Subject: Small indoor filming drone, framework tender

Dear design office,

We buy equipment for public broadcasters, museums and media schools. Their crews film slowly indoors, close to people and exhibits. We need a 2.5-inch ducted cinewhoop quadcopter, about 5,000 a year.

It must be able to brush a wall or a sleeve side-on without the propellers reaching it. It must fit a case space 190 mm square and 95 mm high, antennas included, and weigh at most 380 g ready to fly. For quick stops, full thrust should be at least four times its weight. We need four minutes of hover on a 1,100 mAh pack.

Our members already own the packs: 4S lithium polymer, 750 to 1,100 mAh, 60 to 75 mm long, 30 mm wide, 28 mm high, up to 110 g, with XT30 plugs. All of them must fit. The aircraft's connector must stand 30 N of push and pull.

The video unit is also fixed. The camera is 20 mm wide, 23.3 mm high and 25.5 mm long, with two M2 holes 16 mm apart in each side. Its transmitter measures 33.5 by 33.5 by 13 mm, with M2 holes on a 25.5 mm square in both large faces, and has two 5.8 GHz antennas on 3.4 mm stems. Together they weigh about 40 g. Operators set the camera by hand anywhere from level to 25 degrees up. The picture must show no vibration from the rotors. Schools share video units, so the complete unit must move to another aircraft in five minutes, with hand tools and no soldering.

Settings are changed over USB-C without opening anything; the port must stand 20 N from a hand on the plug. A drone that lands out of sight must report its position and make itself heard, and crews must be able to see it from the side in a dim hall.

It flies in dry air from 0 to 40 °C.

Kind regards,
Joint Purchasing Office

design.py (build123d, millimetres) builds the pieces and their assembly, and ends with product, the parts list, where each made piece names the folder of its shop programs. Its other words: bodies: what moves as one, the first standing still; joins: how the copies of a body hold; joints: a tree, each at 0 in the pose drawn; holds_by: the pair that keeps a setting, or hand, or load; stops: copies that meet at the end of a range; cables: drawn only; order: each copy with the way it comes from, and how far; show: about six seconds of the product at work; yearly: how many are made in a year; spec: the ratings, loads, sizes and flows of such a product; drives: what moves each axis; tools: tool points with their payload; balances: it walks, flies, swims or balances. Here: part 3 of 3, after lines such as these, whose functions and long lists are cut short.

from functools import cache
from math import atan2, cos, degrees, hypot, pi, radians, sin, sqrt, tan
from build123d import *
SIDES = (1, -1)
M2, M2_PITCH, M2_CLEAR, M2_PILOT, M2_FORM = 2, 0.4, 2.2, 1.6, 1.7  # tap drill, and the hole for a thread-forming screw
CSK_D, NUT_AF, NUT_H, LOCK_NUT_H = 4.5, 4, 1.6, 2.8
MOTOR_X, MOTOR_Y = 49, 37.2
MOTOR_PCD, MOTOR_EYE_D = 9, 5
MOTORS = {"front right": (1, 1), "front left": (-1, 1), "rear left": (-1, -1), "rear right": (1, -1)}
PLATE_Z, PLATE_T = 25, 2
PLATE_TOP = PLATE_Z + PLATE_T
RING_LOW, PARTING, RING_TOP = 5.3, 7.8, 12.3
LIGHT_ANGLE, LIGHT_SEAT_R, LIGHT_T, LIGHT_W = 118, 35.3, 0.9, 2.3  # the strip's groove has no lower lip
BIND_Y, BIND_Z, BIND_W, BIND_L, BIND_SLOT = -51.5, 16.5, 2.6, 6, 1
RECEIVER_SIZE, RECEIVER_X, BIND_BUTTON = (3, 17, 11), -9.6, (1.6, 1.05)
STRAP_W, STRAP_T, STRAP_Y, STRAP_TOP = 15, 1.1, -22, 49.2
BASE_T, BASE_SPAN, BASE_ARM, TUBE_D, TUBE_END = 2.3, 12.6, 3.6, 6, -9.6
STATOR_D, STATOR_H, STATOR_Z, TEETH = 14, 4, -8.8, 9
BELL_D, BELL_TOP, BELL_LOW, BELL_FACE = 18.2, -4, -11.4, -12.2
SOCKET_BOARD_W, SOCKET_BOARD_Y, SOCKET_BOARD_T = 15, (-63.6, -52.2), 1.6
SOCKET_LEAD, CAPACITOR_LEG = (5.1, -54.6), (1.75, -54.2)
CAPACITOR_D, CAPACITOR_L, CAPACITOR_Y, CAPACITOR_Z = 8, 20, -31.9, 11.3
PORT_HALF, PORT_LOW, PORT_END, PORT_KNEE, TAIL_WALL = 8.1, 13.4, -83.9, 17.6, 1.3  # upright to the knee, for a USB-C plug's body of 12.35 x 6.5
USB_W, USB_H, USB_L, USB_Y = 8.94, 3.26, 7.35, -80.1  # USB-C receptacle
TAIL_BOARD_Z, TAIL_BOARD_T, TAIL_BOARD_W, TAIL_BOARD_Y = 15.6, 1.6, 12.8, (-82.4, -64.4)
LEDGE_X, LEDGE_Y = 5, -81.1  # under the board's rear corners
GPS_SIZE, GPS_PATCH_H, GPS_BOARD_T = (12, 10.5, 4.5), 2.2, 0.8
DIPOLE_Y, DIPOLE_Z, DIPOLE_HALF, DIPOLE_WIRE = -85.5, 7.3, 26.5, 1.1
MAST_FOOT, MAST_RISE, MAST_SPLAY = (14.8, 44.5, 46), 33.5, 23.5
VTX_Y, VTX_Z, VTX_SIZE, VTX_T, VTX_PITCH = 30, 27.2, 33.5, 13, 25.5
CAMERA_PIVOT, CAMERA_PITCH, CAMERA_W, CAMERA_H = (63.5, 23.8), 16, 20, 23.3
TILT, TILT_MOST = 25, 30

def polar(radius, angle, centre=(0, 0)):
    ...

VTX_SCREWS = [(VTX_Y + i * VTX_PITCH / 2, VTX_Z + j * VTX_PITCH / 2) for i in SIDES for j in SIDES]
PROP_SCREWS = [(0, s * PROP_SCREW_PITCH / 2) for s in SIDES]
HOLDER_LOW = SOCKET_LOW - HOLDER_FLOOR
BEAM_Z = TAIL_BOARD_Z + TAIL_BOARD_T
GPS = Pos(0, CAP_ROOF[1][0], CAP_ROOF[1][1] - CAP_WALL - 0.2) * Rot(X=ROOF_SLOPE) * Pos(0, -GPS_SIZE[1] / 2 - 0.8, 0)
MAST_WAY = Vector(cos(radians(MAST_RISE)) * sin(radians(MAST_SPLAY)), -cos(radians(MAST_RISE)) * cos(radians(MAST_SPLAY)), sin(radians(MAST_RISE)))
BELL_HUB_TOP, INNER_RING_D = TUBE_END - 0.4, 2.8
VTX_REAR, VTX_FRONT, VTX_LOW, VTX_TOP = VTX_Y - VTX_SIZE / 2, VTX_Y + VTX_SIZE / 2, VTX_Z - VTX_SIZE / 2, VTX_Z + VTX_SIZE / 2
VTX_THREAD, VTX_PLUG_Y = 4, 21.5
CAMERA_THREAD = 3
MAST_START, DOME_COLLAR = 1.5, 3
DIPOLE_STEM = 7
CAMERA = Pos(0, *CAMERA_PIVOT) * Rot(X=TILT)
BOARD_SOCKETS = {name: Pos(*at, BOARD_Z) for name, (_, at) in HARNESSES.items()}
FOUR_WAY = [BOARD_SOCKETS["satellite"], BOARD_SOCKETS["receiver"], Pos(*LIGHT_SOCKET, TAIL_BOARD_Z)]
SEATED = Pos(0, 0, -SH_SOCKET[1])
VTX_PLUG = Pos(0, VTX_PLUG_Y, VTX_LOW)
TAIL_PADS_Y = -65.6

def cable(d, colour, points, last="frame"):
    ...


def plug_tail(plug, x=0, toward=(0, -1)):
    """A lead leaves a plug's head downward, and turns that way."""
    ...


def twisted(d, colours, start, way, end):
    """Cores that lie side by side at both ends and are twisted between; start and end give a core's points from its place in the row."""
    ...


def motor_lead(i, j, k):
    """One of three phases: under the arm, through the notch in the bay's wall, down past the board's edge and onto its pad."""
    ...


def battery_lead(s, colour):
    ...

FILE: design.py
def capacitor_lead(s, colour):
    x, y = CAPACITOR_LEG
    return cable(0.6, colour, [(s * x, CAPACITOR_Y - CAPACITOR_L, CAPACITOR_Z), (s * x, y + 0.7, CAPACITOR_Z + 0.7), (s * x, y, HOLDER_LOW - SOCKET_BOARD_T)])


def antenna_lead(s):
    foot = Vector(MAST_FOOT) + MAST_WAY * MAST_START
    points = [foot, foot - MAST_WAY * 3 + Vector(-0.8, 0, 0.4), (11.1, 45, 43.2), (11.1, 42, 36.5), (10.9, 36, 32.8), (10.9, 24, 32.5), (10.4, 15, 32.5), (7.4, 11, 32.5), (3.6, 10.8, 32.5), (2, VTX_REAR, 32.5)]
    return cable(1, "black", [(s * p[0], p[1], p[2]) for p in map(tuple, points)])


def light_leads(s):
    end = polar(LIGHT_SEAT_R + 0.5, -LIGHT_ANGLE + 0.5, (MOTOR_X, -MOTOR_Y))
    points = [(4.4, -66.4, 5.4), (7.4, -65, 4.4), (12, -63.6, 4.6), (17, -63.4, 4.6), (22, -63.2, 4.6), (27, -65.6, 4.6), (30.4, -67.8, 4.6), (*end, PARTING - LIGHT_W)]
    return [cable(0.6, colour, plug_tail(FOUR_WAY[-1] * SEATED, s * (1 + 2 * a), (s, 0)) + [(s * (x + a), y + a, z) for x, y, z in points]) for colour, a in (("#3a1414", 0.25), ("black", -0.25))]


def to_board(name, toward=(0, -1)):
    return lambda x: plug_tail(BOARD_SOCKETS[name] * SEATED, x, toward)


SERIAL = ("red", "black", "white", "yellow")
# 90 mm long, in a loop on the bay's floor: with the nose off it hangs out over a duct
VIDEO_LOOP = [(9, -3.2, 9.8), (13.5, 0.5, 9), (13.5, 7, 8.6), (8.5, 9, 8.6), (4, 5, 8.6), (0.5, -2.5, 8.6), (-6, -3, 8.6), (-13, -0.5, 8.6), (-15, 6, 8.6), (-10.5, 9.5, 8.6), (-4, 10, 8.6), (-0.6, 14, 7.9), (0, 17.4, 6.4)]
SATELLITE_WAY = [(0, -70.5, 23.6), (-1.8, -67.2, 21), (-5, -65, 19.6), (-7.8, -62.2, 19), (-8.6, -56, 19), (-8.6, -47, 19), (-8.4, -42.4, 18.3), (-8, -38.6, 15.4), (-7, -33, 11), (-3, -24, 8.6), (-1.5, -16, 8.6), (-4.5, -12.6, 8.8)]
RECEIVER_WAY = [(-10.2, -39.5, 11), (-12, -34, 8.6), (-13, -27, 8.4), (-11, -22, 8.6), (-8, -19, 9.8)]

# Rails: pack 15.2 V (17.4 V full), 10 A in hover and 62 A at most, from the XT30 socket and its capacitor by two 14 AWG leads to the main board.
#   There a shunt measures the current: the controller allows more than the socket's 30 A for 3 s, and cuts a motor that stalls.
#   5 V 1 A from the main board's converter or, fused, from USB, each behind its own diode; 3.3 V 0.3 A from that; 12 V 0.5 A for the light strips from the tail board.
# The pack is the pilot's and is charged elsewhere: up to 64 mm long it lies lengthwise ahead of its plug, a longer one crosswise, with the rails turned. The motors' rail has no fuse, which would drop the aircraft.
# Motors: each on its own three-phase bridge of the main board, by three 24 AWG leads, 15 A peak; back-EMF sensing, no brake, no encoder.
#   No plug of this size bears that current: motor and pack leads are soldered under the board while the deck lies on its back.
# Transmitter: pack voltage behind a 3 A fuse, 1.2 A, and two serial lines by the six-way harness; camera by its micro-coaxial lead; antennas by two coaxial leads.
# Receiver and satellite module: 5 V and a serial port each, four-way harnesses; the dipole by its coaxial lead.
# Tail board: pack voltage behind a 1 A fuse, 5 V, USB, buzzer and light control by seven cores in one sleeve; both light strips by one four-way plug; a TVS array guards the USB port's data lines.
# Every harness is plugged in from below: through the hatch, the keel window or the tail's notch.
# There is no stop button: the radio disarms, and the plug isolates.
CABLES = [
    *[motor_lead(i, j, k) for i, j in MOTORS.values() for k in (-1, 0, 1)],
    battery_lead(1, "red"), battery_lead(-1, "black"),
    capacitor_lead(1, "red"), capacitor_lead(-1, "black"),
    *twisted(0.7, ("red", "black", "white", "grey", "brown", "yellow"), to_board("video", (0, 1)), VIDEO_LOOP, lambda x: plug_tail(VTX_PLUG, x)),
    *[antenna_lead(s) for s in SIDES],
    *light_leads(1), *light_leads(-1),
    cable(1.6, "black", [(0, VTX_FRONT, 15), (0, 52, 15.2), (0, 57, 17), tuple((CAMERA * Pos(0, -5, -1.9)).position)], "camera"),
    *twisted(0.55, SERIAL, lambda x: [(RECEIVER_X, BIND_Y + RECEIVER_SIZE[1] / 2, 12 + x)], RECEIVER_WAY, to_board("receiver")),
    *twisted(0.55, SERIAL, lambda x: [(GPS * Pos(x, GPS_SIZE[1] / 2 - 1, -3.8)).position], SATELLITE_WAY, to_board("satellite")),
    cable(1.1, "grey", [(0, DIPOLE_Y + DIPOLE_STEM, DIPOLE_Z), (-0.6, -74, 7.5), (-4.4, -69.5, 8.4), (-5, -63, 8.8), (-5.8, -59.4, 8.9), (RECEIVER_X + RECEIVER_SIZE[0] / 2, -57, 9)]),
    cable(1.4, "grey", [(0, TAIL_PADS_Y, BEAM_Z + 0.5), (4, -65.6, 18.8), (6.9, -64.2, 18.6), (8.6, -60.5, 17.4), (9.6, -48, 10), (10.5, -38, 8), (12.5, -28, 8), (10, -20.4, 8.4), (8, -16, 10.2), to_board("tail")(0)[0]]),
]

# ---------------------------------------------------------------- product


def copies(name, *numbers):
    """Copies 1 to n, or from one number to another."""
    first, last = numbers if len(numbers) > 1 else (1, numbers[0])
    return [f"{name}-{k}" for k in range(first, last + 1)]


def made(folder, material, finish):
    return {"folder": folder, "material": material, "finish": finish}


def bought(name, material, finish, grams, **more):
    return {"bought": name, "material": material, "finish": finish, "grams": grams, **more}


def tapped(start, end):
    return {"male": False, "d": M2, "pitch": M2_PITCH, "from": list(start), "to": list(end)}


def button(length, forming=False):
    thread = {"male": True, "d": M2, "pitch": -M2_PITCH if forming else M2_PITCH, "from": [0, 0, 0], "to": [0, 0, -length]}
    name = f"thread-forming button head socket screw M2x{length}" if forming else f"button head socket screw M2x{length} with nylon locking patch"
    return bought(name, "steel", "nickel", round(0.07 + 0.02 * length, 2), threads=[thread])


def put(names, way=None, travel=30, **more):
    return {"put": [names] if isinstance(names, str) else names, **({"from": list(way), "travel": travel} if way else {}), **more}


def both_sides(name, count, travel=20):
    return [put(copies(name, count), RIGHT, travel), put(copies(name, count + 1, 2 * count), LEFT, travel)]


def rotor_parts(k):
    return [f"Motor {name}-{k}" for name in ("bell", "magnets", "shaft", "clip")]


def stator_parts(k):
    return [f"Motor {name}-{k}" for name in ("base", "stator", "winding")] + copies("Motor bearing", 2 * k - 1, 2 * k)


ABOVE, BELOW, RIGHT, LEFT, AFT = (0, 0, 1), (0, 0, -1), (1, 0, 0), (-1, 0, 0), (0, -1, 0)
MOTOR = "brushless outrunner motor 1404, 4600 rpm/V, 4S, 15 A peak"
CAMERA_UNIT = "digital FPV camera, 1/1.3 inch, 155 degrees, 4K"
SOCKET = "XT30 battery socket XT30UPB-M, 30 A"
PROPELLER = "propeller 63 mm, three blades, 1.5 mm T-mount, "
ANTENNA = "5.8 GHz video antenna on a coaxial stem"
PROPELLERS = ["Anticlockwise propeller-1", "Clockwise propeller-1", "Anticlockwise propeller-2", "Clockwise propeller-2"]
MAIN_SOCKETS = ["Video socket-1", "Tail socket-1", *copies("Four-way socket", 2)]
MAIN_PLUGS = ["Video plug-2", "Tail plug-1", *copies("Four-way plug", 2)]
BLACK, ANODISED = "#232426 plastic", "#202123 anodised"
TORQUE_PER_AMP = 60 / (2 * pi * 4600)

product = {
    "name": "2.5-inch ducted cinewhoop quadcopter",
    "yearly": 5000,
    "pieces": {
        "Guard": made("guard", "PC", BLACK),
        "Main plate": made("main_plate", "aluminium 7075-T6", "#2b2c2e anodised"),
        "Bay cover": made("bay_cover", "PC", BLACK),
        "Triangle": made("triangle", "ABS", "#ff7a1c plastic"),
        "Strap rail": made("strap_rail", "aluminium 6061-T6", ANODISED),
        "Battery pad": made("battery_pad", "silicone", "#18181a rubber"),
        "Main board": made("main_board", "FR4", "black plastic"),
        "Socket board": made("socket_board", "FR4", "black plastic"),
        "Socket holder": made("socket_holder", "PA6-GF30", BLACK),
        "Tail housing": made("tail_housing", "PC", BLACK),
        "Tail cap": made("tail_cap", "PC", BLACK),
        "Tail board": made("tail_board", "FR4", "black plastic"),
        "Antenna clip": made("antenna_clip", "PA6", BLACK),
        "Right side plate": made("right_side_plate", "aluminium 7075-T6", ANODISED),
        "Left side plate": made("left_side_plate", "aluminium 7075-T6", ANODISED),
        "Cross bar": made("cross_bar", "aluminium 6061-T6", ANODISED),
        "Hood": made("hood", "PC", BLACK),
        "Rear hoop": made("rear_hoop", "PA6-GF30", BLACK),
        "Right antenna holder": made("right_antenna_holder", "PA6", BLACK),
        "Left antenna holder": made("left_antenna_holder", "PA6", BLACK),
        "Right cheek": made("right_cheek", "PA6-GF30", BLACK),
        "Left cheek": made("left_cheek", "PA6-GF30", BLACK),
        "Damper": made("damper", "silicone", "#18181a rubber"),
        "Motor base": bought(MOTOR, "aluminium", ANODISED, 0.7, threads=[tapped((*polar(MOTOR_PCD / 2, a), 0), (*polar(MOTOR_PCD / 2, a), -BASE_T)) for a in range(0, 360, 90)]),
        "Motor stator": bought(MOTOR, "steel", "#5d7a4a paint", 2),
        "Motor winding": bought(MOTOR, "copper", "copper", 1.8),
        "Motor bearing": bought(MOTOR, "steel", "steel", 0.2),
        "Motor bell": bought(MOTOR, "steel", "#141416 paint", 2.9, threads=[tapped((x, y, BELL_FACE), (x, y, BELL_HUB_TOP)) for x, y in PROP_SCREWS]),
        "Motor magnets": bought(MOTOR, "steel", "nickel", 1.6),
        "Motor shaft": bought(MOTOR, "steel", "steel", 0.35),
        "Motor clip": bought(MOTOR, "brass", "brass", 0.03),
        "Anticlockwise propeller": bought(PROPELLER + "anticlockwise", "PC", "clear", 1.2),
        "Clockwise propeller": bought(PROPELLER + "clockwise", "PC", "clear", 1.2),
        "Transmitter": bought("digital video transmitter, 7.4 to 26.4 V, finned case", "aluminium", "#303133 paint", 17,
                              threads=[tapped((s * VTX_T / 2, y, z), (s * (VTX_T / 2 - VTX_THREAD), y, z)) for s in SIDES for y, z in VTX_SCREWS]),
        "Camera": bought(CAMERA_UNIT, "aluminium", "#303133 paint", 15,
                         threads=[tapped((s * CAMERA_W / 2, 0, z), (s * (CAMERA_W / 2 - CAMERA_THREAD), 0, z)) for s in SIDES for z in (0, CAMERA_PITCH)]),
        "Lens": bought(CAMERA_UNIT, "glass", "#3a2440 plastic", 1),
        "Antenna stem": bought(ANTENNA, "rubber", "#2e2f31 rubber", 0.7),
        "Video antenna": bought(ANTENNA, "plastic", "#2e2f31 plastic", 2.3),
        **{f"{name} {end}": bought(f"JST SH {ways}-way 1.0 mm harness {end}", "plastic", "white plastic", 0.1)
           for name, ways in (("Video", 6), ("Tail", 7), ("Four-way", 4)) for end in ("socket", "plug")},
        "Dipole": bought("2.4 GHz T antenna", "plastic", BLACK, 1),
        "Receiver": bought("2.4 GHz control receiver, 5 V, 17 x 11", "plastic", "#1c2a3a plastic", 0.7),
        "Satellite module": bought("miniature satellite receiver with patch antenna, 5 V", "ceramic", "#c8b89a plastic", 2.3),
        "Capacitor": bought("low-ESR capacitor 470 uF 35 V, 8 x 20", "aluminium", "#1d2440 plastic", 1.7),
        "Battery socket": bought(SOCKET, "plastic", BLACK, 0.4),
        "Socket pin": bought(SOCKET, "brass", "gold", 0.35),
        "USB socket": bought("USB-C receptacle, 16 pins", "steel", "nickel", 0.5),
        "Buzzer": bought("surface-mount buzzer 5 x 5 x 3, 5 V", "plastic", BLACK, 0.1),
        "Light strip": bought("flexible COB LED strip, green, 12 V 2 W, self-adhesive", "silicone", "#6f9c48 plastic", 1.2, flexible=True),
        "Strap": bought("hook-and-loop battery strap 15 x 150", "fabric", "#262628 fabric", 2, flexible=True),
        "Warning label": bought("self-adhesive polyester label 20 x 6, printed: keep fingers out of the ducts", "plastic", "#f2c21a plastic", 0.03),
        "Grommet": bought("M2 flight controller grommet", "silicone", "#a03028 rubber", 0.06),
        "Insert": {"bought": "INSERT M2x4"},
        "Lock nut": bought("nylon-insert lock nut M2, 2.8 high", "steel", "zinc steel", 0.2, threads=[tapped((0, 0, 0), (0, 0, LOCK_NUT_H))]),
        "Board nut": {"bought": "ISO4032 M2"},
        "Board screw": {"bought": "ISO10642 M2x14", "finish": "nickel"},
        "Holder screw": bought("thread-forming countersunk screw M2x6", "steel", "nickel", 0.18, threads=[{"male": True, "d": M2, "pitch": -M2_PITCH, "from": [0, 0, -1.25], "to": [0, 0, -6]}]),
        "Clip screw": button(8, True), "Cap screw": button(6, True), "Cover screw": button(6, True),
        "Motor screw": button(4), "Antenna screw": button(4), "Camera screw": button(4),
        "Hoop screw": button(5), "Rear rail screw": button(5),
        "Bar screw": button(6), "Cheek screw": button(6), "Shoe screw": button(6),
        "Propeller screw": button(7),
        "Rail screw": button(8), "Lug screw": button(8), "Tail screw": button(8), "Hood screw": button(8),
    },
    "bodies": {
        "frame": ["Guard-1"],  # with the carrier, which floats about 1 mm on its dampers
        **{f"{name} rotor": rotor_parts(k) + [PROPELLERS[k - 1]] + copies("Propeller screw", 2 * k - 1, 2 * k) for k, name in enumerate(MOTORS, 1)},
        "camera": ["Camera-1", "Lens-1"] + copies("Camera screw", 4),
    },
    "joins": [
        *[[name, "Guard-1", "press"] for name in copies("Insert", 6)],  # knurled, and melted in
        *[[name, "Guard-1", "glue"] for name in copies("Triangle", 2) + copies("Light strip", 2) + ["Receiver-1"]],
        ["Capacitor-1", "Socket holder-1", "glue"],
        *[[name, "Main plate-1", "glue"] for name in copies("Battery pad", 2) + copies("Warning label", 2)],  # by the sheet's own adhesive backing
        *[[name, "Main board-1", "snap"] for name in copies("Grommet", 4)],
        ["Satellite module-1", "Tail housing-1", "glue"],
        *[[name, "Tail board-1", "solder"] for name in ("USB socket-1", "Buzzer-1", "Four-way socket-3")],
        *[[name, "Main board-1", "solder"] for name in MAIN_SOCKETS],
        *[[name, "Socket board-1", "solder"] for name in copies("Socket pin", 2)],
        ["Strap-1", "Strap rail-1", "tie"],  # threaded under both rails and closed by hook and loop
        ["Dipole-1", "Antenna clip-1", "snap"],
        *[[plug, socket, "press"] for plug, socket in zip(MAIN_PLUGS + ["Four-way plug-3", "Video plug-1"], MAIN_SOCKETS + ["Four-way socket-3", "Transmitter-1"])],  # held by their detents and contact springs
        ["Antenna stem-1", "Right antenna holder-1", "press"], ["Antenna stem-2", "Left antenna holder-1", "press"],
        *[[name, f"{hand} cheek-1", "snap"] for hand, first in (("Right", 1), ("Left", 4)) for name in copies("Damper", first, first + 2)],
        *[[name, f"{hand} side plate-1", "snap"] for hand, first in (("Right", 1), ("Left", 4)) for name in copies("Damper", first, first + 2)],
    ],
    "joints": [
        *[{"name": name, "type": "hinge", "on": "frame", "moves": f"{name} rotor", "at": [i * MOTOR_X, j * MOTOR_Y, PLATE_Z + STATOR_Z], "axis": [0, 0, i * j]} for name, (i, j) in MOTORS.items()],
        {"name": "camera tilt", "type": "hinge", "on": "frame", "moves": "camera", "at": [0, *CAMERA_PIVOT], "axis": [1, 0, 0], "range": [-TILT, TILT_MOST - TILT], "holds_by": ["Camera screw-2", "Right cheek-1"]},
    ],
    "stops": [{"joint": "camera tilt", "at": at, "between": ["Camera screw-2", "Right cheek-1"]} for at in (-TILT, TILT_MOST - TILT)],
    "drives": [{"joint": name, "by": [f"Motor stator-{k}", f"Motor bell-{k}"], "rated": round(8 * TORQUE_PER_AMP, 3), "peak": round(15 * TORQUE_PER_AMP, 3), "speed": 4600 * 15.2 * 6, "brake": False}
               for k, name in enumerate(MOTORS, 1)],  # the speed is without a propeller
    "tools": [{"on": "Main plate-1", "at": [0, STRAP_Y, PLATE_TOP + 12], "payload_kg": 0.11}],  # the 4S pack
    "balances": True,
    "cables": CABLES,
    "order": [
        put("Guard-1"),
        put(copies("Insert", 6), ABOVE),
        put(copies("Triangle", 2), BELOW),
        put(copies("Light strip", 2), BELOW),
        put("Receiver-1", ABOVE),
        {"group": "port", "steps": [put("Tail board-1"), put(["USB socket-1", "Four-way socket-3"], BELOW, 10), put("Buzzer-1", ABOVE, 10)]},
        {"group": "clip", "steps": [put("Antenna clip-1"), put("Dipole-1", ABOVE, 3)]},  # pressed in with the forks resting on the bench, which spares the clip's legs
        {"group": "tail", "steps": [
            put("Tail housing-1"), put("@port", path=[[0, LEDGE_Y - TAIL_BOARD_Y[0] + 0.15, 0], [0, 0, -30]]),
            put("@clip", BELOW), put(copies("Clip screw", 2), BELOW), put("Satellite module-1", ABOVE)]},
        put("@tail", ABOVE),  # the dipole's lead is plugged onto the receiver; the tail's two harnesses and the receiver's are laid in the open bay, their plugs out through the hatch
        {"group": "board", "steps": [put("Main board-1"), put(MAIN_SOCKETS, BELOW, 10), put(copies("Grommet", 4), ABOVE, 10)]},
        {"group": "socket", "steps": [put("Socket holder-1"), put(["Battery socket-1"] + copies("Socket pin", 2), ABOVE), put("Socket board-1", BELOW), put("Capacitor-1", BELOW)]},
        {"group": "deck", "steps": [
            put("Main plate-1"), put(copies("Warning label", 2), ABOVE, 10),
            *[step for k in range(1, 5) for step in (put(stator_parts(k) + rotor_parts(k), BELOW), put(copies("Motor screw", 4 * k - 3, 4 * k), ABOVE))],
            put(copies("Board screw", 4), ABOVE), put(copies("Board nut", 4), BELOW), put("@board", BELOW), put(copies("Lock nut", 4), BELOW),
            put("@socket", BELOW), put(copies("Holder screw", 2), ABOVE),
            put(copies("Strap rail", 2), ABOVE), put(copies("Rear rail screw", 2), ABOVE)]},
        put("@deck", ABOVE, 40),
        put(copies("Rail screw", 2) + copies("Tail screw", 2), ABOVE),
        put(MAIN_PLUGS + ["Four-way plug-3"], BELOW), put("Bay cover-1", BELOW), put(copies("Cover screw", 2), BELOW),
        put("Tail cap-1", ABOVE), put(copies("Cap screw", 2), ABOVE),
        {"group": "right carrier", "steps": [put("Right cheek-1"), put(copies("Damper", 3), RIGHT, 10)]},
        {"group": "left carrier", "steps": [put("Left cheek-1"), put(copies("Damper", 4, 6), LEFT, 10)]},
        {"group": "nose", "steps": [
            put("Transmitter-1"), put("@right carrier", RIGHT), put("@left carrier", LEFT), *both_sides("Cheek screw", 4),
            put(["Camera-1", "Lens-1"], (0, 1, 0), 40), *both_sides("Camera screw", 2),
            put("Right side plate-1", RIGHT), put(copies("Cross bar", 2), LEFT, 40), put("Bar screw-1", RIGHT), put("Left side plate-1", LEFT), put("Bar screw-2", LEFT),
            put("Rear hoop-1", AFT), put(copies("Hoop screw", 2), AFT),
            put("Right antenna holder-1", RIGHT), put("Left antenna holder-1", LEFT), *both_sides("Antenna screw", 1),
            put("Hood-1", ABOVE), *both_sides("Hood screw", 1),
            *[put([f"Antenna stem-{k}", f"Video antenna-{k}"], (s * MAST_WAY.X, MAST_WAY.Y, MAST_WAY.Z)) for k, s in enumerate(SIDES, 1)]]},
        put("@nose", ABOVE, 60), put(copies("Lug screw", 2), ABOVE, 10), put(copies("Shoe screw", 2), BELOW), put("Video plug-1", BELOW),
        put(PROPELLERS, BELOW), put(copies("Propeller screw", 8), BELOW),
        put(copies("Battery pad", 2), ABOVE, 10),
        put("Strap-1", in_place="threaded"),
    ],
    "show": [
        {"move": {"camera tilt": -TILT}, "seconds": 1},
        {"move": {"camera tilt": TILT_MOST - TILT}, "seconds": 1},
        {"move": {name: 360 for name in MOTORS}, "light": True, "seconds": 1},
        {"move": {"camera tilt": 0, **{name: 3600 for name in MOTORS}}, "seconds": 3, "steady": True},
    ],
    "spec": {"grams": 219, "volts": 15.2, "size": [172, 169, None], "loads": [
        *[{"on": f"Motor base-{k}", "newtons": 3.8, "way": list(ABOVE)} for k in range(1, 5)],  # full thrust
        {"on": "Battery socket-1", "newtons": 30, "way": list(BELOW)},  # plugging in
        {"on": "Battery socket-1", "newtons": 30, "way": list(ABOVE)},  # unplugging
        {"on": "USB socket-1", "newtons": 20, "way": [0, 1, 0]},
        {"on": "USB socket-1", "newtons": 20, "way": list(BELOW), "at": [0, PORT_END - 15, TAIL_BOARD_Z - USB_H / 2]},  # a hand on the plug
        *[{"on": name, "newtons": 33, "way": list(ABOVE)} for name in copies("Strap rail", 2)]]},  # the strap, pulled tight
}
